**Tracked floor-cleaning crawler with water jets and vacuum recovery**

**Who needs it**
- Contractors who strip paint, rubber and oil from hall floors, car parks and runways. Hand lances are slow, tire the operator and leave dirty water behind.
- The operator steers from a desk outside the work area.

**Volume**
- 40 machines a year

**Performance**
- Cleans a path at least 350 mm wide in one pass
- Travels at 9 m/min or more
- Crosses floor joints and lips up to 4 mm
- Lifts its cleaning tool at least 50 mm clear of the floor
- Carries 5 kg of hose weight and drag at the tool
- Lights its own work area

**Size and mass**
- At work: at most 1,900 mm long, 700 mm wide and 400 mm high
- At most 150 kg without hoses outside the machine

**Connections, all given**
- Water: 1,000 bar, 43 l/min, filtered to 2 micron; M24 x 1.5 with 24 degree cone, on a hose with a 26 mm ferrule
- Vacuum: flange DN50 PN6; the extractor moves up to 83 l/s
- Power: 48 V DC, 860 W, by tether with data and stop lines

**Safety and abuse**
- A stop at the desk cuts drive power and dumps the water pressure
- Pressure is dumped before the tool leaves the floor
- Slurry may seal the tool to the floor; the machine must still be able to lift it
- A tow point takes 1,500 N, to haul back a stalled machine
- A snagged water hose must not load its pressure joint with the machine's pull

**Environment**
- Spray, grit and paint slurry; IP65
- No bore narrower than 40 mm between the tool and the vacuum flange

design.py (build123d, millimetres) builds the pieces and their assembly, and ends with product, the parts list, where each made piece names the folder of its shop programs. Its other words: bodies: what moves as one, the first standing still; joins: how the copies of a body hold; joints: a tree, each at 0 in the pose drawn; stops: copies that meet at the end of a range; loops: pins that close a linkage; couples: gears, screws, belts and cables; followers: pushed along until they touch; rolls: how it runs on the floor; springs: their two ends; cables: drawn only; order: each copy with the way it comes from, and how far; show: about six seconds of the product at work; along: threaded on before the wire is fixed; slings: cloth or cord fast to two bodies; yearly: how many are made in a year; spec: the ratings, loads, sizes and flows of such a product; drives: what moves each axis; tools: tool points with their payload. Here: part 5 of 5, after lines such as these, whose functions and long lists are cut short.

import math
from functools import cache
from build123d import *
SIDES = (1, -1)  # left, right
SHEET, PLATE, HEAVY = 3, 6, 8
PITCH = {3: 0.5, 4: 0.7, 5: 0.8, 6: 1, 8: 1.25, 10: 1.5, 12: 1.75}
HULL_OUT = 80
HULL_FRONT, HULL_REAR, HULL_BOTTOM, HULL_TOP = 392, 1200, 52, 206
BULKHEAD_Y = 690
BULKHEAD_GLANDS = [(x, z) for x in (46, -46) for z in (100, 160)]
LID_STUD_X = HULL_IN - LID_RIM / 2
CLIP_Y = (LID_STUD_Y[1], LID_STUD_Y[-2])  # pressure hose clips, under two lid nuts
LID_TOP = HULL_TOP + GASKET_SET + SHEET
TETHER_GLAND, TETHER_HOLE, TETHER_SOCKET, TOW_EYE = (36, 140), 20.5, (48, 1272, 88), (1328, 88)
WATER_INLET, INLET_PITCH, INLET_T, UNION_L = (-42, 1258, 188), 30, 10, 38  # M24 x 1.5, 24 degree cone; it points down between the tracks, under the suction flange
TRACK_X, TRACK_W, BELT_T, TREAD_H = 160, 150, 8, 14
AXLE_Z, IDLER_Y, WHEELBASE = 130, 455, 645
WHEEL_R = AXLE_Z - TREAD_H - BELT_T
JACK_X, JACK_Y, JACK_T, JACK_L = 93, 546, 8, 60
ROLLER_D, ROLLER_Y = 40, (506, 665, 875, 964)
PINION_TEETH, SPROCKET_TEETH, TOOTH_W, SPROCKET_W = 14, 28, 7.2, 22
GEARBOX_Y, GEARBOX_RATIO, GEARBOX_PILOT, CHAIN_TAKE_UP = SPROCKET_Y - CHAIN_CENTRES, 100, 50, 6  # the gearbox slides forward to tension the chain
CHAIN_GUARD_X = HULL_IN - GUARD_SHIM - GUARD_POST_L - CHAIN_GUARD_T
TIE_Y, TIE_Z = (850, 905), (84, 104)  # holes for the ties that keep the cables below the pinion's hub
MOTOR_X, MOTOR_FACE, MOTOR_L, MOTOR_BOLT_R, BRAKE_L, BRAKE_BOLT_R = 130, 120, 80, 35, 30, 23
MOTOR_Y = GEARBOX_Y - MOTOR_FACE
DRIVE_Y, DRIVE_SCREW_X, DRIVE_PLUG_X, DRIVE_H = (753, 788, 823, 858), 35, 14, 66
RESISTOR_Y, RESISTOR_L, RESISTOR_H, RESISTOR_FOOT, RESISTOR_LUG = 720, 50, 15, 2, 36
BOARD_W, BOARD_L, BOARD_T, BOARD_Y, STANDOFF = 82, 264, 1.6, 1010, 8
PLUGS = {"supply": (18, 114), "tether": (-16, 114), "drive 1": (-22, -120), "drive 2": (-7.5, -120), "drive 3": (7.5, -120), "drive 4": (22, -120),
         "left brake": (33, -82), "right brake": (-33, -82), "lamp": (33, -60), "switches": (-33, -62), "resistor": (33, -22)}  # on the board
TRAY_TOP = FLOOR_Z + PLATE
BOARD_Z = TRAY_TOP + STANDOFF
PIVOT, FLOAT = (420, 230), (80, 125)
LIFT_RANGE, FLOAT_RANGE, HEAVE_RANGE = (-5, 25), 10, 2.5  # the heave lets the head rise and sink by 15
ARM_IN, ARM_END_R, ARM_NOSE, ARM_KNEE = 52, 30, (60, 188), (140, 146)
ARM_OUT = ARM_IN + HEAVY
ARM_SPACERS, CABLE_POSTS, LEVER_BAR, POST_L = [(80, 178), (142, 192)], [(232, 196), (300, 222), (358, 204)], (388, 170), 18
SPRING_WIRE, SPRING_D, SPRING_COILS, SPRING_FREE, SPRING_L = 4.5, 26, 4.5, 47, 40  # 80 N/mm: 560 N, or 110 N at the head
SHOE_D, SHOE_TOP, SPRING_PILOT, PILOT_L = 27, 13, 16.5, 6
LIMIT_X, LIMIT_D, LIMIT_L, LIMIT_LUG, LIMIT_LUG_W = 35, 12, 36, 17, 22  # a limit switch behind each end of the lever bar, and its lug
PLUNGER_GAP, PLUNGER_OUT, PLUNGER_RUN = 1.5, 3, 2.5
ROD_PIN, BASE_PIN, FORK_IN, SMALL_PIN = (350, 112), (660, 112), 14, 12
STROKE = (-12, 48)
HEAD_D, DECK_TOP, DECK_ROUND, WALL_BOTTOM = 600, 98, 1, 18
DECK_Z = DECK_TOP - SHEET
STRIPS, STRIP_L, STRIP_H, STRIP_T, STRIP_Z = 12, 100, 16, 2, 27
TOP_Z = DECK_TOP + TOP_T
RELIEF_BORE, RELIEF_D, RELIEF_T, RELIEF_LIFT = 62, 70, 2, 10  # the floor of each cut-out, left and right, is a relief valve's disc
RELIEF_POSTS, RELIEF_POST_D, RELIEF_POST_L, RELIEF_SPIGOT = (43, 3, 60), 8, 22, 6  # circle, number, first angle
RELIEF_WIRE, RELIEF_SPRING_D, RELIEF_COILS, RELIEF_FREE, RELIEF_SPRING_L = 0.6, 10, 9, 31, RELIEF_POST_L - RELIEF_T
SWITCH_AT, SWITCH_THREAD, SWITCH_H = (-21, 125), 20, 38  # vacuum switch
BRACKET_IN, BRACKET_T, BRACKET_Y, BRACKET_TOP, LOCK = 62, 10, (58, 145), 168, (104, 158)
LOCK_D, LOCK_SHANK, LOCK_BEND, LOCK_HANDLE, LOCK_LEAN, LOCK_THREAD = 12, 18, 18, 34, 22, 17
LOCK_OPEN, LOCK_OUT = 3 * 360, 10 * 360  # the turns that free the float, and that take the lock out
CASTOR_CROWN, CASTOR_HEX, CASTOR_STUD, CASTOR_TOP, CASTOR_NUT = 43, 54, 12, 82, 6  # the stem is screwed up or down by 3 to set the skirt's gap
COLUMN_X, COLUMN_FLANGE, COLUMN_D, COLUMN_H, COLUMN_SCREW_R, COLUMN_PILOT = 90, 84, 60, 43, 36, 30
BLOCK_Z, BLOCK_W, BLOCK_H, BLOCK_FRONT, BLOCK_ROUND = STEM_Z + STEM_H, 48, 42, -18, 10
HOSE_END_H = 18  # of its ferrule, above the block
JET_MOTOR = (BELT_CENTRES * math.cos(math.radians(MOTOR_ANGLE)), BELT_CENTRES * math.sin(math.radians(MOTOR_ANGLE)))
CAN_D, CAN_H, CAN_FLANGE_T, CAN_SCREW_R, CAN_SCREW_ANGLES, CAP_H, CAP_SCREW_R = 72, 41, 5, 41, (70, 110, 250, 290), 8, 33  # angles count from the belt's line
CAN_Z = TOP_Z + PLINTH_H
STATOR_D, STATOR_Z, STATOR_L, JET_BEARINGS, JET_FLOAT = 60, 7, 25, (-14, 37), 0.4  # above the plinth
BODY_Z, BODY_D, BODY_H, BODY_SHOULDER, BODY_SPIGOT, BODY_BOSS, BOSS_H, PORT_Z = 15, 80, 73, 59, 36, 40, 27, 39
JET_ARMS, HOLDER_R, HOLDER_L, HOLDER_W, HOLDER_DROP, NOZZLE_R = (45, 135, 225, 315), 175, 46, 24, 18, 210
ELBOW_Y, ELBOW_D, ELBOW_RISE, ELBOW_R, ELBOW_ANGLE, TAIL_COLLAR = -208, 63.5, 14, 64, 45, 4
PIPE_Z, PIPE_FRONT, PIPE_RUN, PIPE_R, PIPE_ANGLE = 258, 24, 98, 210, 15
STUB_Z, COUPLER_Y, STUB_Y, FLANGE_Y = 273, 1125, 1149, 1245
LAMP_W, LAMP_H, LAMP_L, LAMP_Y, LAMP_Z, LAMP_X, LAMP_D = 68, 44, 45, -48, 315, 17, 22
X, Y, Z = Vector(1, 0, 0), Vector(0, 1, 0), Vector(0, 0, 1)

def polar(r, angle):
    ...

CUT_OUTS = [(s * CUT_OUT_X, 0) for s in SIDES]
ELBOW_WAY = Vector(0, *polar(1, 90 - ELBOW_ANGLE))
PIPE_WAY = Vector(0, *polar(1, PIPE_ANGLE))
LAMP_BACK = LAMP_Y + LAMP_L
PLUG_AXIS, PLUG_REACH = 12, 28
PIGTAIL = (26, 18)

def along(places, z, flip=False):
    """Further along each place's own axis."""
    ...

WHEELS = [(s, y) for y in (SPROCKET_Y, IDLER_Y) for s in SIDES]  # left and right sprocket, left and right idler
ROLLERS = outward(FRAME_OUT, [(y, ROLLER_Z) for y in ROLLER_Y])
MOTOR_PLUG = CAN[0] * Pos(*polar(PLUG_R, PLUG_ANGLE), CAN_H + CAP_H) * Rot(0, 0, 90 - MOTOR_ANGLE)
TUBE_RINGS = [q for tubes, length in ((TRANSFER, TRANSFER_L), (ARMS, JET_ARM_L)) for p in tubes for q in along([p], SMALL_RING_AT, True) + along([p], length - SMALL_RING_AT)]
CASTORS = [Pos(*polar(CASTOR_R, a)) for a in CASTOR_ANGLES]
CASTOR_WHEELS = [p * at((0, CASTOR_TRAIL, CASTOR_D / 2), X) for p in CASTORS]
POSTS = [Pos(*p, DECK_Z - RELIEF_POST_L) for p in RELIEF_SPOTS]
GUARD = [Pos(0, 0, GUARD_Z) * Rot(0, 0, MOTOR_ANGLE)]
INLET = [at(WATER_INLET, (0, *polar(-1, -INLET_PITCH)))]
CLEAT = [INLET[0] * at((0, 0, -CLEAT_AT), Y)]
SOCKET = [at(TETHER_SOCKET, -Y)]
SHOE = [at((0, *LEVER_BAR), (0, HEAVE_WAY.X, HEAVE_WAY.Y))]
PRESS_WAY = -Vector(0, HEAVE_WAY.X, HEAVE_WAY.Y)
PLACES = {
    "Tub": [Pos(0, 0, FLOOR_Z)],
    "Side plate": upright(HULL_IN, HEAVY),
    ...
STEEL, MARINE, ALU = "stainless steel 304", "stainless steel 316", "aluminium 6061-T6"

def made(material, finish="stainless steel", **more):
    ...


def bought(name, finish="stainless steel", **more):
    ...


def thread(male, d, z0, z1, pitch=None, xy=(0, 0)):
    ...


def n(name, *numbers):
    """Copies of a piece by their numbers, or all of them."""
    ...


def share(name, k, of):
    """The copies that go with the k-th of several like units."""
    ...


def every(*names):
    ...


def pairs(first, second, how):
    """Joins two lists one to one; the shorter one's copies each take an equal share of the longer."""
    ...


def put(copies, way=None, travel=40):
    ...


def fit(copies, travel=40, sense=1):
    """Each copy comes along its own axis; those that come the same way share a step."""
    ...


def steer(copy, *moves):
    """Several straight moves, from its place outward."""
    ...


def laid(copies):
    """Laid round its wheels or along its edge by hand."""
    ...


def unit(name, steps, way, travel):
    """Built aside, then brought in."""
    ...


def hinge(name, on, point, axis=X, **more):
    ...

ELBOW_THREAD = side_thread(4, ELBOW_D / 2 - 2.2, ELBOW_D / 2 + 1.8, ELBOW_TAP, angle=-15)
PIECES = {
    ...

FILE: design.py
    "Jet magnets": bought("frameless brushless motor 60 x 25, 48 V 210 W, 0.68 Nm at 3000 rpm, Hall sensors", finish="blackened steel", grams=130),
    "Motor bearing inner": bought("BEARING 6000"),
    "Motor bearing outer": bought("BEARING 6000"),
    "Motor seal": bought("shaft seal 10 x 22 x 7", finish="black rubber", material="rubber NBR", grams=4),
    "Elbow": bought("weld elbow 45 degrees, 63.5 x 2, with collar and gauge tapping", finish="#55575a blasted steel", material="stainless steel 316", grams=210, threads=[ELBOW_THREAD]),
    "Elbow plug": bought("ISO7380 M4x5"),
    "Hose tail": made(STEEL),
    "Suction bend": made(STEEL),
    "Bend tail": made(STEEL),
    "Bend collar": made(STEEL),
    "Bend stay": made(STEEL),
    "Stay foot": made(STEEL),
    "Foot screw": bought("ISO7380 M6x16"),
    "Lamp arm": made(STEEL),
    "Lamp plate": made(STEEL),
    "Lamp housing": made(ALU, "anodised aluminium"),  # the room for the leads is potted
    "Lamp": bought("sealed LED lamp 24 V 3 W, 22 mm", finish="white plastic", grams=20),
    "Lamp screw": bought("ISO7380 M4x12"),
    "Lamp side screw": bought("ISO7380 M4x5"),
    "Lamp plug": bought("angled plug and socket M8 x 1, 3 poles, keyed, IP68", finish="black plastic", grams=10, threads=[thread(True, 8, 0, -6, 1)]),
    "Front hose": bought("corrugated suction hose 51 mm with moulded cuffs, 240 long", finish="#303033 rubber", material="rubber NR", grams=300),
    "Rear hose": bought("corrugated suction hose 51 mm with moulded cuffs, 940 long", finish="#303033 rubber", material="rubber NR", grams=1050),
    "Hose clamp": bought("hinge-bolt hose clamp DIN 3017-3, 60 to 65 x 20, A4", grams=65),
}
for piece_name, entry in PIECES.items():
    if "bought" not in entry:
        entry["folder"] = piece_name.lower().replace(" ", "_")

HANDS = ("left", "right")
WHEEL_JOINTS = [f"{hand} {what}" for what in ("track", "idler") for hand in HANDS]
ROLLER_JOINTS = [f"{hand} roller {k + 1}" for hand in HANDS for k in range(len(ROLLER_Y))]
WHEEL_SHAFTS = every("Drive shaft", "Idler shaft")
CASTOR_JOINTS = [f"castor {k + 1}" for k in range(len(CASTORS))]
LIMIT_JOINTS = [f"{hand} limit switch" for hand in HANDS]
RELIEF_JOINTS = [f"{hand} relief valve" for hand in HANDS]
WHEEL_PARTS = ("Wheel bearing inner", "Shaft circlip", "Wheel key", "Drum", "Drum hub", "Drum screw", "Rim half", "Rim sleeve", "Rim washer", "Rim bolt", "Face disc", "Disc screw", "Wheel washer", "Wheel bolt")
TRANSFER_SEALS, ARM_SEALS = (n("Tube back-up ring", *numbers) + n("Tube O-ring", *numbers) for numbers in ((1, 2), range(3, len(TUBE_RINGS) + 1)))

BODIES = {
    "hull": every("Tub"),
    **{name: [WHEEL_SHAFTS[k], *[c for part in WHEEL_PARTS for c in share(part, k, 4)],
              *(n("Chain wheel", k + 1) + n("Sprocket spacer", k + 1) + n("Chain wheel key", k + 1) + n("Hub set screw", k + 3) if k < 2 else [])] for k, name in enumerate(WHEEL_JOINTS)},
    **{f"{hand} pinion": [c for part in ("Gearbox output", "Pinion", "Pinion spacer", "Pinion key", "Hub set screw") for c in n(part, k + 1)] for k, hand in enumerate(HANDS)},
    **{f"{hand} motor": [c for part in ("Track motor rotor", "Gearbox input", "Brake disc") for c in n(part, k + 1)] for k, hand in enumerate(HANDS)},
    **{name: n("Roller", k + 1) + share("Roller bush", k, len(ROLLERS)) for k, name in enumerate(ROLLER_JOINTS)},
    "actuator": every("Actuator") + n("Eye bush", 1),
    "stroke": every("Actuator rod") + n("Eye bush", 2),
    "lift": every("Lever plate", "Pivot tube", "Spring bridge", "Heave spring", "Switch lug", "Limit switch", "Switch nut") + n("Pivot bush", 1, 2) + n("Actuator pin", 2) + n("Actuator circlip", 2),
    **{name: n("Switch plunger", k + 1) for k, name in enumerate(LIMIT_JOINTS)},
    "heave": every("Arm plate", "Arm hub", "Lever bar", "Spring shoe", "Arm spacer", "Cable post", "Spacer screw", "Lever washer", "Lever screw") + n("Pivot bush", 3, 4, 5, 6),
    "float": every("Deck", "Shroud wall", "Top plate", "Head bracket", "Head pin", "Pin circlip", "Castor bracket", "Castor web", "Castor", "Castor nut", "Skirt", "Skirt strip", "Skirt screw",
                   "Skirt nut", "Relief post", "Relief spring", "Relief washer", "Relief screw", "Rear belt guard", "Guard gasket", "Guard seal", "Joint washer", "Joint screw", "Joint nut",
                   "Vacuum switch", "Column base", "Column screw", "Riser", "Stem", "Inlet block", "Hose end", "Hose gland", "Transfer tube", "Water O-ring",
                   "Water back-up ring", "Plinth", "Spindle", "Spindle screw", "Spindle washer", "Spindle end screw", "Swivel bearing inner", "Toothed belt", "Belt guard", "Guard washer",
                   "Guard screw", "Motor housing", "Motor housing screw", "Motor vent", "Motor cap", "Cap screw", "Plinth O-ring", "Cap O-ring", "Motor plug", "Jet stator", "Motor bearing outer",
                   "Motor seal", "Elbow", "Elbow plug", "Hose tail", "Suction bend", "Bend tail", "Bend collar", "Bend stay", "Stay foot", "Foot screw", "Lamp arm", "Lamp plate",
                   "Lamp housing", "Lamp", "Lamp screw", "Lamp side screw", "Lamp plug", "Front hose") + n("Hose clamp", 1, 2, 3) + TRANSFER_SEALS,
    "float lock": every("Float lock"),
    **{name: n("Relief valve", k + 1) for k, name in enumerate(RELIEF_JOINTS)},
    **{name: n("Castor fork", k + 1) for k, name in enumerate(CASTOR_JOINTS)},
    **{f"{name} wheel": n("Castor wheel", k + 1) for k, name in enumerate(CASTOR_JOINTS)},
    "jet rotor": every("Rotor body", "Gap sleeve", "Sleeve O-ring", "Sleeve back-up ring", "Sleeve shim", "Sleeve circlip", "Swivel seal", "Grit seal", "Swivel cap", "Swivel bearing outer", "Rotor pulley",
                       "Pulley screw", "Jet arm", "Key ring", "Key ring screw", "Holder key", "Holder key screw", "Nozzle holder", "Nozzle washer", "Nozzle") + ARM_SEALS,
    "jet motor": every("Motor shaft", "Jet magnets", "Motor bearing inner", "Motor pulley", "Pulley set screw"),
}

JOINTS = [
    # The take-ups of the tracks, the chains and the rotor's belt are set and then bolted fast; they aren't joints
    *[hinge(name, "hull", (s * TRACK_X, y, AXLE_Z)) for name, (s, y) in zip(WHEEL_JOINTS, WHEELS)],
    *[hinge(f"{hand} pinion", "hull", (s * HULL_OUT, GEARBOX_Y, AXLE_Z)) for hand, s in zip(HANDS, SIDES)],
    *[hinge(f"{hand} motor", "hull", (s * MOTOR_X, MOTOR_Y, AXLE_Z), Y) for hand, s in zip(HANDS, SIDES)],
    *[hinge(name, "hull", place.position) for name, place in zip(ROLLER_JOINTS, along(ROLLERS, 10))],
    hinge("lift", "hull", (0, *PIVOT), -X, range=list(LIFT_RANGE)),
    hinge("actuator", "hull", (0, *BASE_PIN), -X),
    {"name": "stroke", "type": "slide", "on": "actuator", "moves": "stroke", "at": [0, *BASE_PIN], "axis": [0, -1, 0], "range": list(STROKE)},
    # At work the lock is open and the head rides on its castors: with the spring it weighs 430 N, against 320 N from the jets
    hinge("heave", "lift", (0, *PIVOT), -X, range=[-HEAVE_RANGE, HEAVE_RANGE], after={"lift": LIFT_RANGE[1]}),
    # The lever bar opens both switches just before the slots' ends lift the head off the floor
    *[{"name": name, "type": "slide", "on": "lift", "moves": name, "at": list(place.position), "axis": list(PRESS_WAY), "range": [0, PLUNGER_RUN]}
      for name, place in zip(LIMIT_JOINTS, PLACES["Limit switch"])],
    hinge("float", "heave", (0, *FLOAT), -X, range=[-FLOAT_RANGE, FLOAT_RANGE], after={"lift": LIFT_RANGE[1], "float lock": LOCK_OPEN}, holds_by=["Float lock-1", "Arm plate-1"]),
    {"name": "float lock", "type": "screw", "on": "float", "moves": "float lock", "at": [ARM_OUT, *LOCK], "axis": list(X), "pitch": PITCH[LOCK_D], "range": [0, LOCK_OUT], "comes_out": True},
    *[{"name": name, "type": "slide", "on": "float", "moves": name, "at": [*spot, DECK_Z], "axis": list(-Z), "range": [0, RELIEF_LIFT], "holds_by": "load"}
      for name, spot in zip(RELIEF_JOINTS, CUT_OUTS)],
    *[hinge(name, "float", place.position + Z * CASTOR_CROWN, Z) for name, place in zip(CASTOR_JOINTS, CASTORS)],
    *[hinge(f"{name} wheel", name, place.position) for name, place in zip(CASTOR_JOINTS, CASTOR_WHEELS)],
    hinge("jet rotor", "float", (0, 0, BODY_Z + PORT_Z), Z),
    hinge("jet motor", "float", (*JET_MOTOR, CAN_Z), Z),
]

COUPLES = [
    *[couple for k, hand in enumerate(HANDS) for couple in (
        {"follows": f"{hand} pinion", "drive": f"{hand} track", "between": n("Pinion", k + 1) + n("Chain wheel", k + 1), "belt": f"Chain-{k + 1}"},
        {"follows": f"{hand} motor", "drive": f"{hand} pinion", "ratio": GEARBOX_RATIO * SIDES[k], "between": n("Gearbox input", k + 1) + n("Gearbox output", k + 1), "unit": True},
        {"follows": f"{hand} idler", "drive": f"{hand} track", "between": n("Rim half", 2 * k + 5, 2 * k + 1), "belt": f"Track-{k + 1}"})],
    *[{"follows": name, "drive": WHEEL_JOINTS[wheel], "between": n("Roller", k + 1) + n("Rim half", 2 * wheel + 2), "belt": f"Track-{wheel % 2 + 1}"}
      for k, (name, wheel) in enumerate(zip(ROLLER_JOINTS, (2, 2, 0, 0, 3, 3, 1, 1)))],
    {"follows": "jet motor", "drive": "jet rotor", "between": every("Motor pulley", "Rotor pulley"), "belt": "Toothed belt-1"},
]

# Welds are TIG fillet or butt seams, dressed flush under the gaskets; the studs are shot on, and pierce nothing.
# Bought bushes, lip seals and end caps are drawn at their nominal sizes, and come with their own interference
JOINS = [
    *[j for name in ("Side plate", "Bulkhead", "Rear post", "Tether anchor", "Tray stud") for j in pairs(n(name), n("Tub"), "weld")],
    *[j for name in ("Bulkhead", "Lid rim", "Box wall", "Jack lug", "Chain guard stud") for j in pairs(n(name), n("Side plate"), "weld")],
    *pairs(every("Tub", "Bulkhead", "Lid stud"), n("Lid rim"), "weld"),
    *[j for name in ("Box frame", "Guide stud") for j in pairs(n(name), n("Box wall"), "weld")],
    *pairs(n("Box wall", 1, 3), n("Box wall", 2, 4), "weld"),
    *pairs(n("Actuator lug"), n("Actuator base"), "weld"),
    *pairs(every("Rear post", "Tether anchor", "Suction flange"), n("Suction stub"), "weld"),
    *pairs(n("Tether anchor"), every("Rear post", "Socket lug"), "weld"),
    *[j for name in ("Inlet lug", "Cleat pad") for j in pairs(n(name), every("Tether anchor", "Inlet cheek"), "weld")],
    *pairs(n("Inlet cheek"), n("Side plate", 2), "weld"),
    *pairs(n("Arm plate"), n("Arm hub"), "weld"),
    *[j for name in ("Pivot tube", "Spring bridge", "Switch lug") for j in pairs(n("Lever plate"), n(name), "weld")],
    *pairs(every("Shroud wall", "Top plate", "Elbow", "Castor web", "Relief post"), n("Deck"), "weld"),
    *pairs(n("Head bracket"), n("Top plate"), "weld"),
    *pairs(n("Castor bracket"), n("Shroud wall"), "weld"),
    *pairs(n("Castor web"), n("Castor bracket"), "weld"),
    *pairs(n("Hose tail"), n("Elbow"), "weld"),
    *pairs(n("Bend tail"), n("Suction bend"), "weld"),
    *pairs(every("Suction bend", "Bend stay", "Lamp arm"), n("Bend collar"), "weld"),
    *pairs(every("Stay foot", "Lamp plate"), every("Bend stay", "Lamp arm"), "weld"),

    *pairs(n("Wheel bearing inner"), WHEEL_SHAFTS, "press"),
    *pairs(n("Wheel seal"), n("Wheel housing"), "press"),
    *pairs(n("Idler cap"), n("Wheel housing", 3, 4), "press"),
    *pairs(n("Housing circlip"), n("Wheel housing"), "snap"),
    *pairs(n("Shaft circlip"), WHEEL_SHAFTS, "snap"),
    *pairs(n("Actuator circlip"), n("Actuator pin"), "snap"),
    *pairs(n("Pin circlip"), n("Head pin"), "snap"),
    *pairs(n("Sleeve circlip"), n("Rotor body"), "snap"),
    *pairs(n("Brake disc"), n("Track motor rotor"), "press"),  # the brake's hub sits on a key, as sold
    *pairs(n("Eye bush"), every("Actuator", "Actuator rod"), "press"),
    *pairs(n("Roller bush"), n("Roller"), "press"),
    *pairs(n("Pivot bush", 1, 2), n("Pivot tube"), "press"),
    *pairs(n("Pivot bush", 3, 4, 5, 6), every("Arm hub", "Arm plate"), "press"),
    *pairs(every("Swivel seal", "Grit seal", "Swivel cap", "Swivel bearing outer"), n("Rotor body"), "press"),
    *pairs(n("Motor bearing inner"), n("Motor shaft"), "press"),
    *pairs(n("Motor bearing outer", 2), n("Motor cap"), "press"),  # the cap is warmed and drops over it, so that no force passes through the balls
    *pairs(n("Jet magnets"), n("Motor shaft"), "glue"),
    *pairs(n("Motor seal"), n("Motor housing"), "press"),
    *pairs(n("Jet stator"), n("Motor housing"), "glue"),
    *pairs(n("Lamp"), n("Lamp housing"), "glue"),
    *pairs(n("Guard gasket"), n("Deck"), "glue"),
    *pairs(n("Guard seal"), n("Belt guard"), "clamp"),  # two screws draw the guard's halves shut round it
    *pairs(n("Hose clamp", 1, 2) + n("Hose tail") + n("Bend tail", 1), n("Front hose"), "clamp"),
    *pairs(n("Hose clamp", 3, 4) + n("Cam coupler") + n("Bend tail", 2), n("Rear hose"), "clamp"),
    *pairs(n("Cam coupler"), n("Suction stub"), "clamp"),  # its two cams draw the stub's nose onto the gasket
]


def gearmotor_steps(k):
    one = lambda *names: [c for name in names for c in share(name, k, 2)]
    return [*unit(f"{HANDS[k]} gearmotor", [
        *put(one("Gearbox", "Gearbox input", "Gearbox output")), *put(one("Track motor", "Track motor rotor"), -Y), *fit(one("Track motor screw")),
        *put(one("Brake", "Brake disc"), -Y), *fit(one("Brake screw")), *fit(one("Pinion spacer"), 35, -1), *fit(one("Pinion key"), 10)], X * SIDES[k], 180), *fit(one("Gearbox screw"), 130)]


def bearing(name, number, way, travel):
    return put(n(name + " inner", number) + n(name + " outer", number), way, travel)


def hub_steps(k):
    out, one = X * WHEELS[k][0], lambda name: share(name, k, 4)
    shaft = [*put([WHEEL_SHAFTS[k]]), *bearing("Wheel bearing", 2 * k + 2, -out, 140), *put(one("Bearing spacer"), -out, 125), *bearing("Wheel bearing", 2 * k + 1, -out, 60),
             *put(one("Shaft circlip"), -out, 45)]
    steps = [*put(one("Wheel housing")), *put(one("Wheel seal"), out, 15), *unit(f"{WHEEL_JOINTS[k]} shaft", shaft, -out, 160), *put(one("Housing circlip"), -out, 45),
             *fit(one("Wheel key"), 10)]
    steps += put(n("Sprocket spacer", k + 1), -out, 50) + fit(n("Chain wheel key", k + 1), 10) + put(n("Housing O-ring", k + 1), -out, 45) if k < 2 else put(n("Idler cap", k - 1), -out, 15)
    return unit(f"{WHEEL_JOINTS[k]} hub", steps, out, 60)


def wheel_steps(k):
    out, one = X * WHEELS[k][0], lambda name: share(name, k, 4)
    steps = [*put(one("Drum")), *put(one("Drum hub"), -out, 45), *fit(one("Drum screw"), 25), *put(one("Rim half")[:1], -out), *put(one("Rim half")[1:], -out),
             *fit(one("Rim sleeve"), 70), *fit(one("Rim washer"), 10), *fit(one("Rim bolt"), 90)]
    return [*unit(f"{WHEEL_JOINTS[k]} wheel", steps, out, 110), *fit(one("Face disc")), *fit(one("Disc screw")), *fit(one("Wheel washer")), *fit(one("Wheel bolt"))]


def roller_steps(k):
    inner, outer = share("Roller bush", k, len(ROLLERS))
    return unit(ROLLER_JOINTS[k], [*put(n("Roller", k + 1)), *fit([inner], 15), *fit([outer], 25)], Plane(ROLLERS[k]).z_dir, 40)


def arm_plate_steps(k):
    out = X * SIDES[k]
    return unit(f"{HANDS[k]} arm plate", [*put(n("Arm plate", k + 1)), *put(n("Arm hub", k + 1), out, 20), *put(n("Pivot bush", k + 3, k + 5), out, 20)], out, 40)


def both_sides(name, travel=40):
    return [step for k, s in enumerate(SIDES) for step in put(share(name, k, 2), X * s, travel)]


def into_bay(name):
    """Down through the lid's opening, then outward onto its shaft."""
    return [step for k, s in enumerate(SIDES) for step in steer(f"{name}-{k + 1}", X * -s * (SPROCKET_W + 2), Y * -16, Z * 150)]


def sealed(size, *numbers):
    """Back-up ring, then O-ring, over each nose."""
    return [step for k in numbers for name in ("back-up ring", "O-ring") for step in fit(n(f"{size} {name}", k), 15)]


def jet_arm_steps(k, out):
    steps = [*put(n("Jet arm", k)), *sealed("Tube", 2 * k + 1, 2 * k + 2), *put(n("Nozzle holder", k), out, 30), *put(n("Holder key", k), -Z, 20), *fit(share("Holder key screw", k - 1, len(JET_ARMS)), 15)]
    return unit(f"jet arm {k}", steps, out, 27)


def guard_half_steps(copy, side):
    """Up, and then sideways round the seal; the way leads between two jet arms, so that these stay on when the belt is changed."""
    frame = Plane(GUARD[0])
    return steer(copy, frame.y_dir * (100 * side), frame.x_dir * (-8 - 38 * side), Z * -100)


def castor_steps(k):
    return unit(CASTOR_JOINTS[k], [*put(n("Castor", k + 1) + n("Castor fork", k + 1) + n("Castor wheel", k + 1)), *put(n("Castor nut", k + 1), Z, 25)], -Z, 85)


HULL_STEPS = [
    *put(n("Tub")), *put(n("Bulkhead"), Z), *both_sides("Side plate"), *fit(n("Chain guard stud"), 10), *put(n("Lid rim"), Z), *both_sides("Jack lug"),
    *[step for k in range(4) for step in put(n("Box wall", k + 1), X * SIDES[k // 2])], *both_sides("Box frame"),
    *put(n("Rear post"), Y), *put(n("Tether anchor"), Y), *put(n("Socket lug"), X), *put(n("Inlet lug"), -X, 80), *put(n("Inlet cheek"), -X), *fit(n("Cleat pad")),
    *put(n("Suction stub"), Y, 70), *put(n("Suction flange"), Y),
    *fit(every("Lid stud", "Guide stud", "Tray stud"), 10),
    *[step for name in ("Small gland", "Bulkhead gland") for copy, place in zip(n(name), PLACES[name]) for step in steer(copy, Y * -60, X * -place.position.X, Z * 160)], *laid(n("Window edging")),
    *steer("Tether socket-1", Y * -30, X * 100), *fit(n("Panel nut", 1), 30), *fit(n("Tether gland"), 45), *steer("Gland nut-1", Y * -20, Z * 35, Y * -60, Z * 120),
]
DRIVE_STEPS = [
    *put(n("Tray"), Z, 160), *fit(n("Tray washer"), 15), *fit(n("Tray nut"), 15), *[step for k in range(2) for step in gearmotor_steps(k)], *[step for k in range(4) for step in hub_steps(k)],
    *fit(n("Housing washer"), 15), *fit(n("Housing screw")), *[step for copy, s in zip(n("Slide block"), SIDES) for step in steer(copy, X * -s * 60, Y * -200)],
    *[step for k, s in enumerate(SIDES) for copy in share("Idler screw", k, 2) for step in steer(copy, X * -s * 75, Y * -200)],
    *[step for k, hand in enumerate(HANDS) for step in unit(f"{hand} jack", [*put(n("Jack screw", k + 1)), *put(n("Jack nut", k + 1), -Y, JACK_L)], Y, 42)],
    *into_bay("Pinion"), *into_bay("Chain wheel"), *fit(n("Hub set screw"), 15), *laid(n("Chain")),
    *fit(n("Chain guard spacer"), 25), *fit(n("Chain guard post"), 25), *[step for copy, s in zip(n("Chain guard"), SIDES) for step in steer(copy, X * -s * 11, Y * -26, Z * 160)], *fit(n("Chain guard screw"), 12),
]
ARM_STEPS = [
    *unit("lift actuator", [*put(n("Actuator base")), *put(n("Actuator lug"), -Y), *unit("actuator eyes", [*put(every("Actuator", "Actuator rod")), *put(n("Eye bush"), X)], -Y, 50),
                            *fit(n("Actuator pin", 1), 50), *fit(n("Actuator circlip", 1), 10)], -Y, 380),
    *fit(n("Base seal"), 10), *[step for copy in n("Base bolt")[::-1] for step in steer(copy, Y * 25, Z * 150)],
    # a clamp holds the spring short while the bar goes through its shoe
    *unit("arm", [*put(n("Pivot tube")), *put(n("Lever plate", 1), X, 60), *put(n("Spring bridge"), -X), *put(n("Lever plate", 2), -X, 60), *both_sides("Switch lug"), *fit(n("Pivot bush", 1, 2), 20),
                  *fit(n("Heave spring"), 160, -1), *fit(n("Spring shoe"), 160, -1), *put(n("Lever bar"), X, 100), *arm_plate_steps(0), *put(n("Arm spacer"), -X), *arm_plate_steps(1),
                  *put(n("Cable post"), Z, 80), *fit(n("Lever washer"), 10), *fit(every("Spacer screw", "Lever screw")),
                  *[step for k in (1, 2) for step in put(n("Limit switch", k) + n("Switch plunger", k), PRESS_WAY, 20)], *fit(n("Switch nut"), 35)], Z, 200),
    *fit(n("Pivot pin"), 175), *fit(n("Pin screw"), 25), *fit(n("Actuator pin", 2), 50), *fit(n("Actuator circlip", 2), 4),
]
BAY_STEPS = [
    *put(n("Brake resistor"), Z, 150), *fit(n("Resistor screw"), 20), *put(n("Motor drive"), Z, 150), *fit(n("Drive screw"), 20), *fit(n("Standoff"), 15), *put(n("Interface board"), Z, 140), *fit(n("Board screw"), 15),
    *fit(n("Lid spacer"), 15), *[step for copy in every("Lid gasket", "Lid") for step in steer(copy, Z * 13, Y * -9, Z * 11, Y * -7, Z * 100)], *fit(n("Hose clip"), 20), *fit(n("Lid nut"), 15),
    *steer("Water coupling-1", Plane(INLET[0]).z_dir * 62, X * -18, Z * 120), *fit(n("Panel nut", 2), 30),
    *fit(n("Cleat shell", 1), 30, -1), *fit(n("Cleat shell", 2), 30), *fit(n("Cleat plate"), 10), *fit(n("Cleat screw"), 60),
]
TRACK_STEPS = [
    *fit(n("Track guide")), *fit(n("Guide washer")), *fit(n("Guide nut")), *[step for k in range(4) for step in wheel_steps(k)],
    *put(n("Roller arm"), -Z, 60), *fit(n("Roller arm screw")), *laid(n("Track")),
    *both_sides("Box gasket"), *fit(every("Screw spacer", "Bolt spacer")), *both_sides("Box cover"), *fit(every("Screw seal", "Bolt seal")), *fit(every("Cover screw", "Cover bolt")),
    *put(n("Roller nut"), Y, 25), *fit(n("Roller spacer")), *[step for k in range(len(ROLLERS)) for step in roller_steps(k)], *fit(n("Roller screw"), 50),
]
MOTOR_STEPS = [
    *put(n("Motor housing")), *put(n("Motor seal"), Z, 75), *put(n("Jet stator"), Z, 50),
    *unit("motor rotor", [*put(n("Motor shaft")), *put(n("Jet magnets"), Z, 50), *bearing("Motor bearing", 1, -Z, 60), *bearing("Motor bearing", 2, Z, 15),
                          *unit("motor top", [*put(n("Motor cap")), *put(n("Cap O-ring"), -Z, 10)], Z, 20)], Z, 110),
    *fit(n("Cap screw"), 20), *fit(n("Motor vent"), 10),
    *put(n("Motor pulley"), -Z, 40), *fit(n("Pulley set screw"), 15),
]
SWIVEL_STEPS = [
    *put(n("Rotor body")), *unit("gap seal", [*put(n("Gap sleeve")), *[step for k in (1, 2) for name in ("back-up ring", "O-ring") for step in fit(n(f"Sleeve {name}", k), 15, -1)]], -Z, 60),
    *put(n("Sleeve shim"), -Z, 30), *put(n("Sleeve circlip"), -Z, 30), *put(n("Swivel seal", 1), -Z, 25), *put(n("Swivel seal", 2), Z, 25), *bearing("Swivel bearing", 1, -Z, 20), *bearing("Swivel bearing", 2, Z, 20),
    *put(n("Grit seal"), Z, 10), *put(n("Guard seal"), Z, 25), *put(n("Rotor pulley"), Z, 20), *fit(n("Pulley screw"), 25),
]
HEAD_STEPS = [
    *put(n("Deck")), *put(n("Shroud wall"), -Z), *put(n("Relief post"), -Z), *put(n("Top plate"), Z), *put(n("Head bracket"), Z), *put(n("Castor web"), -Z), *put(n("Castor bracket"), -Z),
    *put(n("Elbow"), Z), *fit(n("Hose tail")), *fit(n("Elbow plug")),
    *unit("manifold", [*put(n("Transfer tube")), *sealed("Tube", 1, 2), *put(n("Plinth"), -X), *put(n("Column base"), X)], Z, 40), *fit(n("Column screw"), 60),
    *unit("spindle", [*put(n("Spindle")), *sealed("Water", 4)], -Z, 100), *fit(n("Spindle screw"), 100),
    *unit("riser", [*put(n("Riser")), *sealed("Water", 1)], Z, 40), *unit("stem", [*put(n("Stem")), *sealed("Water", 2, 3)], Z, 40), *fit(n("Inlet block")),
    *put(every("Hose end", "Hose gland"), Z), *put(n("Relief valve"), -Z), *put(n("Relief spring"), -Z), *fit(n("Relief washer"), 10), *fit(n("Relief screw"), 15), *put(n("Guard gasket"), -Z, 90),
    *fit(n("Plinth O-ring"), 10), *unit("rotor motor", MOTOR_STEPS, Z, 70), *fit(n("Motor housing screw"), 60), *fit(n("Motor plug"), 15),
    # the motor stands slid in: the belt goes round its pulley, the swivel's flangeless pulley rises into the slack loop, and the motor is drawn back
    *laid(n("Toothed belt")), *unit("swivel", SWIVEL_STEPS, -Z, 80), *fit(n("Spindle washer"), 15), *fit(n("Spindle end screw"), 25), *put(n("Swivel cap"), -Z, 15),
    *guard_half_steps("Belt guard-1", 1), *guard_half_steps("Rear belt guard-1", -1), *fit(n("Joint washer"), 10),
    *[step for copy in n("Joint screw") for step in steer(copy, Plane(GUARD[0]).y_dir * 25, Z * -80)], *fit(n("Joint nut"), 10), *fit(n("Guard washer"), 15), *fit(n("Guard screw")),
    *[step for k, a in enumerate(JET_ARMS, 1) for step in jet_arm_steps(k, (*polar(1, a), 0))], *put(n("Key ring"), -Z), *fit(n("Key ring screw")),
    *fit(n("Nozzle washer"), 20), *fit(n("Nozzle"), 20), *put(n("Skirt"), -Z, 45),
    *[step for k in range(STRIPS) for step in put(n("Skirt strip", k + 1), (*polar(1, 360 * k / STRIPS), 0), 15)], *fit(n("Skirt screw"), 20), *fit(n("Skirt nut"), 60),
    *[step for k in range(len(CASTORS)) for step in castor_steps(k)],
    *unit("front hose", [*put(n("Front hose")), *fit(n("Hose clamp", 1, 2), 30, -1)], ELBOW_WAY, 40),
    *unit("upper bend", [*put(n("Suction bend")), *put(n("Bend collar"), -Y, PIPE_RUN + 5), *fit(n("Bend tail"), 20), *put(n("Bend stay"), -Z), *put(n("Stay foot"), -Z), *put(n("Lamp arm"), Z),
                         *put(n("Lamp plate"), -Y), *fit(n("Lamp plug"), 10), *put(n("Lamp housing"), -Y), *fit(every("Lamp screw", "Lamp side screw"), 15), *fit(n("Lamp"), 30)], Y, 220),
    *fit(n("Foot screw"), 25), *fit(n("Vacuum switch")),
]
HOSE_STEPS = [*put(n("Rear hose")), *fit(n("Hose clamp", 3, 4), 30, -1), *put(n("Cam coupler"), Y), *put(n("Cam gasket"), Y, 55)]
CAM_STEPS = [*put(n("Left cam arm"), X, 25), *put(n("Right cam arm"), -X, 25), *fit(n("Cam pin"), 25)]
# Each weldment is finished, reamed and passivated before anything is screwed to it; the pressure hose comes with both its ends swaged on
ORDER = [*HULL_STEPS, *DRIVE_STEPS, *ARM_STEPS, *BAY_STEPS, *TRACK_STEPS, {"group": "rear hose", "steps": HOSE_STEPS}, *steer("@rear hose", Y * -45, Z * 200), *CAM_STEPS,
         {"group": "head", "steps": HEAD_STEPS}, *steer("@head", PIPE_WAY * -30, Y * -280), *fit(n("Head pin"), 30),
         *[step for copy, s in zip(n("Pin circlip"), SIDES) for step in steer(copy, X * -s * 7, Y * 28, Z * 250)], *fit(n("Float lock"), 20)]


def cable(d, *stations):
    """Stations are a point, or a point and a direction; a body's name holds for those after it."""
    body, points, through = "hull", [], []
    for station in stations:
        if isinstance(station, str):
            body = station
        else:
            points.append((body, Vector(station[:3]), station[3:]))
    legs = [(b[1] - a[1]).normalized() for a, b in zip(points, points[1:])]
    for (body, point, way), before, after in zip(points, legs[:1] + legs, legs + legs[-1:]):
        through.append([body, list(point), list((Vector(way) if way else before + after).normalized())])
    return {"d": d, "finish": "black rubber", "through": through}


def plug(name):
    """Down into that plug on the board."""
    return PLUGS[name][0], BOARD_Y + PLUGS[name][1], BOARD_Z + BOARD_T, 0, 0, -1


def above(name, z):
    return *plug(name)[:2], z, 0, 0, -1


def gland(k):
    """Rearward through a bulkhead gland."""
    x, z = BULKHEAD_GLANDS[k]
    return (x, BULKHEAD_Y - 21, z, 0, 1, 0), (x, BULKHEAD_Y + 9, z, 0, 1, 0)


def under_posts(side, inset=10, drop=9):
    return [(side * (ARM_IN - inset), y, z - drop) for y, z in CABLE_POSTS]


def by_guard(side, z):
    """Tied to a chain guard, below the pinion's hub."""
    return [(side * (CHAIN_GUARD_X - 3), y, z, 0, 1, 0) for y in TIE_Y]


def way_out(place, x=0, z=0, axis="z_dir"):
    """A point of a placed piece, and the way along one of its axes."""
    return *(place * Pos(x, 0, z)).position, *getattr(Plane(place), axis)


def drive_plug(k, side):
    return side * DRIVE_PLUG_X, DRIVE_Y[k], TRAY_TOP + DRIVE_H, 0, 0, -1


def drive_feed(k):
    """An arch from the drive's supply plug to its plug on the board; the longer ones lie higher."""
    name = f"drive {k + 1}"
    start, end = Vector(drive_plug(k, -1)[:3]), Vector(above(name, TRAY_TOP + DRIVE_H)[:3])
    return cable(6, (*start, *Z), (*((start + end) / 2 + Z * (64 - 14 * k)), *(end - start)), (*end, *-Z), plug(name))


TETHER_IN = (TETHER_GLAND[0], HULL_REAR - 18, TETHER_GLAND[1], 0, -1, 0)
SWITCH_JOIN = (-34, 570, 138)  # a moulded splice
SOCKET_Y, BRAKE_Y = MOTOR_Y - MOTOR_L + 32, MOTOR_Y - MOTOR_L - BRAKE_L / 2 + 7

# Rails
#   48 V, 20 A     from the tether (2 x 4 mm2), through the 25 A fuse F1 on the interface board
#   48 V switched  through the DC relays K1 and K2 in series (each breaks 20 A at 200 V) and a precharge resistor that K3 bridges, to the four drives (1.5 mm2, with the CAN pair);
#                  the controller reads the voltage behind each relay, and doesn't start with a welded one
#   24 V, 2 A      from the step-down converter U1: lamps, stop loops, and the safe rail
#   24 V safe      through the force-guided relays K4 and K5 in series, whose second contacts the controller reads: coils of K1 to K3, brakes, dump valve
#   3.3 V, 0.5 A   from the converter U2: controller and CAN transceiver
# Plugs on the board: the brakes' are Micro-Fit, the lamps' is MicroClasp and the brake resistor's is JST VH, so that none of these leads fits another kind's header
# Loads
#   left and right track motor with Hall sensors  drives 1 and 2 (8 A, 16 A peak), one cable each through the side plate's window
#   lift actuator with its end switches           drive 3, through bulkhead gland 2
#   rotor motor with Hall sensors                 drive 4 (5 A, held to 10 A peak), through bulkhead gland 4 and along the arm to its 14 A connector
#   left and right brake                          safe rail and switches Q2 and Q3, through the windows; they close on a stop
#   lamps                                         switch Q4, through bulkhead gland 1 and along the arm
#   stop button, on the operator's desk           two loops in the tether: one feeds K4 from 24 V, the other returns K5 to ground, so that a short between them blows F3
#   two limit switches on the lift's lever        in series with the dump valve, and both read, through bulkhead gland 3; they are shut while the floor carries the head
#   vacuum switch on the head                     read only, through the same gland and along the arm; the controller rides through 5 s without vacuum, and then stops the jets
#   dump valve, at the pump                       safe rail, limit switches and switch Q5, through the tether; it opens on a stop, and before the head leaves the floor
#   brake resistor, on the tray                   48 V switched and Q9, which the comparator U5 turns on at 53 V and off at 52; 185 W at the peak, and 35 W while the rotor motor brakes
CABLES = [
    cable(18, way_out(INLET[0], z=34), (WATER_INLET[0], 1160, LID_TOP + 16, 0, -1, 0), (20 - LID_STUD_X, CLIP_Y[1], LID_TOP + 10.5, 0, -1, 0), (-46, 850, LID_TOP + 10, 0, -1, 0),
          (20 - LID_STUD_X, CLIP_Y[0], LID_TOP + 10.5, 0, -1, 0), (-50, 430, 274, 0, -1, 0), "heave", (-66, 290, 256), (-86, 170, 232), "float", (-100, 76, 226, 0, -1, 0),
          (-100, 20, 277, 0.2, -0.1, 1), (-42, 20, 334, 1, 0, 0.45), (26, 12, 347, 1, -0.2, 0), (COLUMN_X, 0, BLOCK_Z + BLOCK_H + HOSE_END_H, 0.2, 0, -1)),
    # tether, and its cores inside
    cable(13, way_out(SOCKET[0], *PIGTAIL, "x_dir"), (136, 1268, 76), (198, 1300, 70), (247, 1306, 128, 0, 0, 1), (192, 1302, 182, -1, 0, 0), (90, 1292, 166),
          (TETHER_GLAND[0], HULL_REAR + 28, TETHER_GLAND[1], 0, -1, 0), TETHER_IN),
    cable(8, TETHER_IN, above("supply", 92), plug("supply")),
    cable(5, TETHER_IN, (10, 1156, 136), above("tether", 92), plug("tether")),
    # supply and CAN to the drives
    *[drive_feed(k) for k in range(len(DRIVE_Y))],
    # track motors and brakes
    cable(6, (MOTOR_X, SOCKET_Y, AXLE_Z + 35, 0, 1, 0), (106, 737, 164, -1, 0.2, 0), (44, 750, 158, -1, 0.1, 0), drive_plug(0, 1)),
    cable(6, (-MOTOR_X, SOCKET_Y, AXLE_Z + 35, 0, 1, 0), (-106, 737, 164, 1, 0.2, 0), (-66, 752, 158), (-12, 772, 156, 1, 0.4, 0), drive_plug(1, 1)),
    *[cable(4, (s * MOTOR_X, BRAKE_Y, AXLE_Z + 32, 0, 1, 0.3), (s * 108, 704, 176), (s * 96, 740, 150, 0, 1, -0.5), (s * 76, 768, 136, -s, 0.4, -0.3), (s * 42, 806, 112, 0, 1, -0.6),
            *by_guard(s, 99), plug(f"{hand} brake")) for hand, s in zip(HANDS, SIDES)],
    # lift actuator
    cable(6, "actuator", (34, BASE_PIN[0] - 46, BASE_PIN[1] + 47, 1, 0, 0), "hull", (58, 636, 152, 0, 1, 0), *gland(1), (30, 765, 174), (DRIVE_PLUG_X, 798, 160, 0, 1, -0.5), drive_plug(2, 1)),
    # rotor motor; each lead on the arm hangs in one slack loop behind the float pins and in another inside the hull
    cable(6, "float", way_out(MOTOR_PLUG, PLUG_REACH, PLUG_AXIS, "x_dir"), "heave", (-42, 92, 192, 0, 1, -0.3), (-44, 160, 144, 0, 1, 0), *under_posts(-1), (-42, 390, 192),
          "hull", (-46, 460, 166), (-54, 555, 95, 0, 1, 0), *gland(3), (-30, 750, 178), (4, 820, 168, 0.3, 1, 0), drive_plug(3, 1)),
    cable(4, "float", way_out(MOTOR_PLUG, z=-CAP_H)[:3], way_out(MOTOR_PLUG, z=STATOR_Z + STATOR_L + 4 - CAN_H - CAP_H)[:3]),
    # lamps
    cable(2.5, "float", (-LAMP_X, LAMP_BACK - 3, LAMP_Z), (-LAMP_X, LAMP_Y + 20, LAMP_Z)),
    cable(2.5, "float", (3 - LAMP_X, LAMP_BACK - 3, LAMP_Z, 1, -0.5, 0), (6, LAMP_BACK - 6, LAMP_Z, 1, -0.1, 0), (LAMP_X, LAMP_Y + 27, LAMP_Z, 0, -1, 0), (LAMP_X, LAMP_Y + 20, LAMP_Z)),
    cable(4, "float", (-LAMP_X - 16, LAMP_BACK + SHEET + 5.5, LAMP_Z, -1, 0, 0), (-50, 22, 306, 0, 1, -0.6), (-42, 80, 250), "heave", (-34, 145, 208), (4, 190, 160, 1, 1, 0), *under_posts(1), (42, 390, 192),
          "hull", (46, 460, 172), (52, 540, 68, 0, 1, 0), *gland(0), (42, 795, 95), *by_guard(1, 94.5), (41, 928, 94, 0, 1, 0), plug("lamp")),
    # vacuum switch and limit switches
    cable(4, "float", (*SWITCH_AT, TOP_Z + SWITCH_H, *Z), (-22, 148, 168, 0, 1, 0), "heave", (-34, 196, 152, 0, 1, 0), *under_posts(-1, 15, 12), (-35, 390, 190),
          "hull", (-35, 450, 168), (-36, 510, 104, 0, 1, 0), (*SWITCH_JOIN, 0, 1, 0), *gland(2), (-42, 795, 95), *by_guard(-1, 94.5), (-41, 926, 94, 0, 1, 0), plug("switches")),
    cable(4, "lift", way_out(PLACES["Limit switch"][1], z=LIMIT_L), "hull", (-40, 500, 74, 0, 1, 0), (*SWITCH_JOIN, 0, 1, 0.6)),
    cable(4, "lift", way_out(PLACES["Limit switch"][0], z=LIMIT_L), "hull", (33, 470, 108), (0, 500, 72, -1, 0.8, 0), (-32, 545, 95, 0, 0.6, 1), (*SWITCH_JOIN, 0, 1, 1)),
    # brake resistor
    cable(3, (RESISTOR_LUG, RESISTOR_Y, TRAY_TOP + RESISTOR_H / 2, 1, 0, 0), (48, 736, 78, 0, 1, 0.3), (42, 790, 89), *by_guard(1, 90), (41, 966, 92, 0, 1, 0), plug("resistor")),
    cable(3, (-RESISTOR_LUG, RESISTOR_Y, TRAY_TOP + RESISTOR_H / 2, -1, 0, 0), (-49, RESISTOR_Y, 85, 0, 0, 1), (0, RESISTOR_Y, 98, 1, 0, 0), (38, 745, 90, 0, 1, 0), (42, 790, 89, 0, 1, 0)),
]


def travel(mm):
    """Straight ahead: both sprockets wind that much track."""
    return {"roll": mm, **{f"{hand} track": math.degrees(mm / WHEEL_R) for hand in HANDS}}


product = {
    "name": "Tracked water-jetting floor crawler",
    "yearly": 40,
    "pieces": PIECES,
    "bodies": BODIES,
    "joins": JOINS,
    "joints": JOINTS,
    "couples": COUPLES,
    "loops": [{"between": ["stroke", "lift"], "at": [0, *ROD_PIN], "axis": [1, 0, 0]}],
    "stops": [*[{"joint": "float", "at": s * FLOAT_RANGE, "between": ["Arm plate-1", "Top plate-1"]} for s in SIDES],
              *[{"joint": "heave", "at": s * HEAVE_RANGE, "between": ["Lever bar-1", "Lever plate-1"]} for s in SIDES]],
    "springs": [{"copy": "Heave spring-1", "from": ["heave", list(way_out(SHOE[0], z=SHOE_TOP)[:3])], "to": ["lift", list(way_out(SHOE[0], z=SHOE_TOP + SPRING_L)[:3])]},
                *[{"copy": copy, "from": ["float", list(place.position)], "to": [RELIEF_JOINTS[k // RELIEF_POSTS[1]], list(place.position + Z * RELIEF_SPRING_L)]}
                  for k, (copy, place) in enumerate(zip(n("Relief spring"), POSTS))]],
    "followers": [{"joint": name, "between": [f"Switch plunger-{k + 1}", "Lever bar-1"], "toward": -1} for k, name in enumerate(LIMIT_JOINTS)],
    "slings": [["Rear hose-1", "hull", "float"]],
    "rolls": {"along": [0, -1, 0], "wheels": [[f"{name} wheel", f"Castor wheel-{k + 1}"] for k, name in enumerate(CASTOR_JOINTS)]},
    "drives": [
        # 0.64 Nm x 100 x 2 at 70 %; 3000 rpm gives 10.5 m/min
        *[{"joint": f"{hand} track", "by": n("Track motor", k + 1) + n("Track motor rotor", k + 1), "rated": 85, "peak": 170, "speed": 90, "brake": True} for k, hand in enumerate(HANDS)],
        # 4 kN on a lever of 90 to 123 mm; the brake is the screw's self-locking
        {"joint": "lift", "by": every("Actuator", "Actuator rod"), "rated": 300, "peak": 350, "speed": 6, "brake": True},
        # 0.68 Nm x 3 holds the speed: the canted jets give 2.6 Nm; spinning the water takes 1.0 Nm at 300 rpm and 3.3 at 1000, and the lip seals and the air 0.5 to 0.8,
        # so that the motor brakes with 1.1 Nm at the one end and drives with 1.5 at the other
        {"joint": "jet rotor", "by": every("Jet stator", "Jet magnets"), "rated": 2, "peak": 4, "speed": 6000},
    ],
    "tools": [{"on": "Deck-1", "at": [0, 0, DECK_Z], "payload_kg": 5}],
    "cables": CABLES,
    "order": ORDER,
    "show": [
        {"light": True, "move": {"float lock": LOCK_OPEN, "jet rotor": 720}, "seconds": 0.8},
        {"move": {**travel(400), "jet rotor": 2880}, "seconds": 2.2, "steady": True},
        {"move": {"lift": LIFT_RANGE[1], "heave": -HEAVE_RANGE, "float": -FLOAT_RANGE, "jet rotor": 3240}, "seconds": 1.3},
        {"move": travel(0), "seconds": 1.3},
        {"move": {"lift": 0, "heave": 0, "float": 0}, "seconds": 1},
        {"move": {"float lock": 0}, "seconds": 0.4},
    ],
    "spec": {
        "grams": 130000,
        "size": [614, 1672, None], "volts": 48, "watts": 860, "ip": 65,
        "mates": [["Suction flange-1", "PCD 110"], ["Water coupling-1", "M24x1.5"]],
        "loads": [
            *[{"in": copy, "bar": 1000} for copy in every("Inlet block", "Stem", "Riser", "Column base", "Transfer tube", "Plinth", "Spindle", "Gap sleeve") + n("Jet arm", 1) + n("Nozzle holder", 1)],
            {"on": "Tether anchor-1", "newtons": 1500, "way": [0, 1, 0], "at": [0, *TOW_EYE]},  # hauled back by its tow eye
            {"on": "Deck-1", "newtons": 1400, "way": [0, 0, -1]},  # 5 kPa of suction; the relief valves hold it under 3
            {"on": "Inlet lug-1", "newtons": 1300, "way": [0, 1, 0], "at": list(WATER_INLET)},  # the tracks' whole pull on a snagged supply hose
            {"on": "Cleat pad-1", "newtons": 1300, "way": [-1, 0, 0], "at": list(CLEAT[0].position)},  # and the same across
        ],
        "flows": [
            {"of": "water", "bar": 1000, "in": [COLUMN_X, 0, BLOCK_Z + BLOCK_H + 8], "out": list(along(PLACES["Nozzle"], -4)[0].position), "bore": 3},
            {"of": "air", "bar": 0.03, "in": [0, ELBOW_Y, DECK_TOP + 5], "out": [0, FLANGE_Y + 5, STUB_Z], "bore": 46},
        ],
    },
}
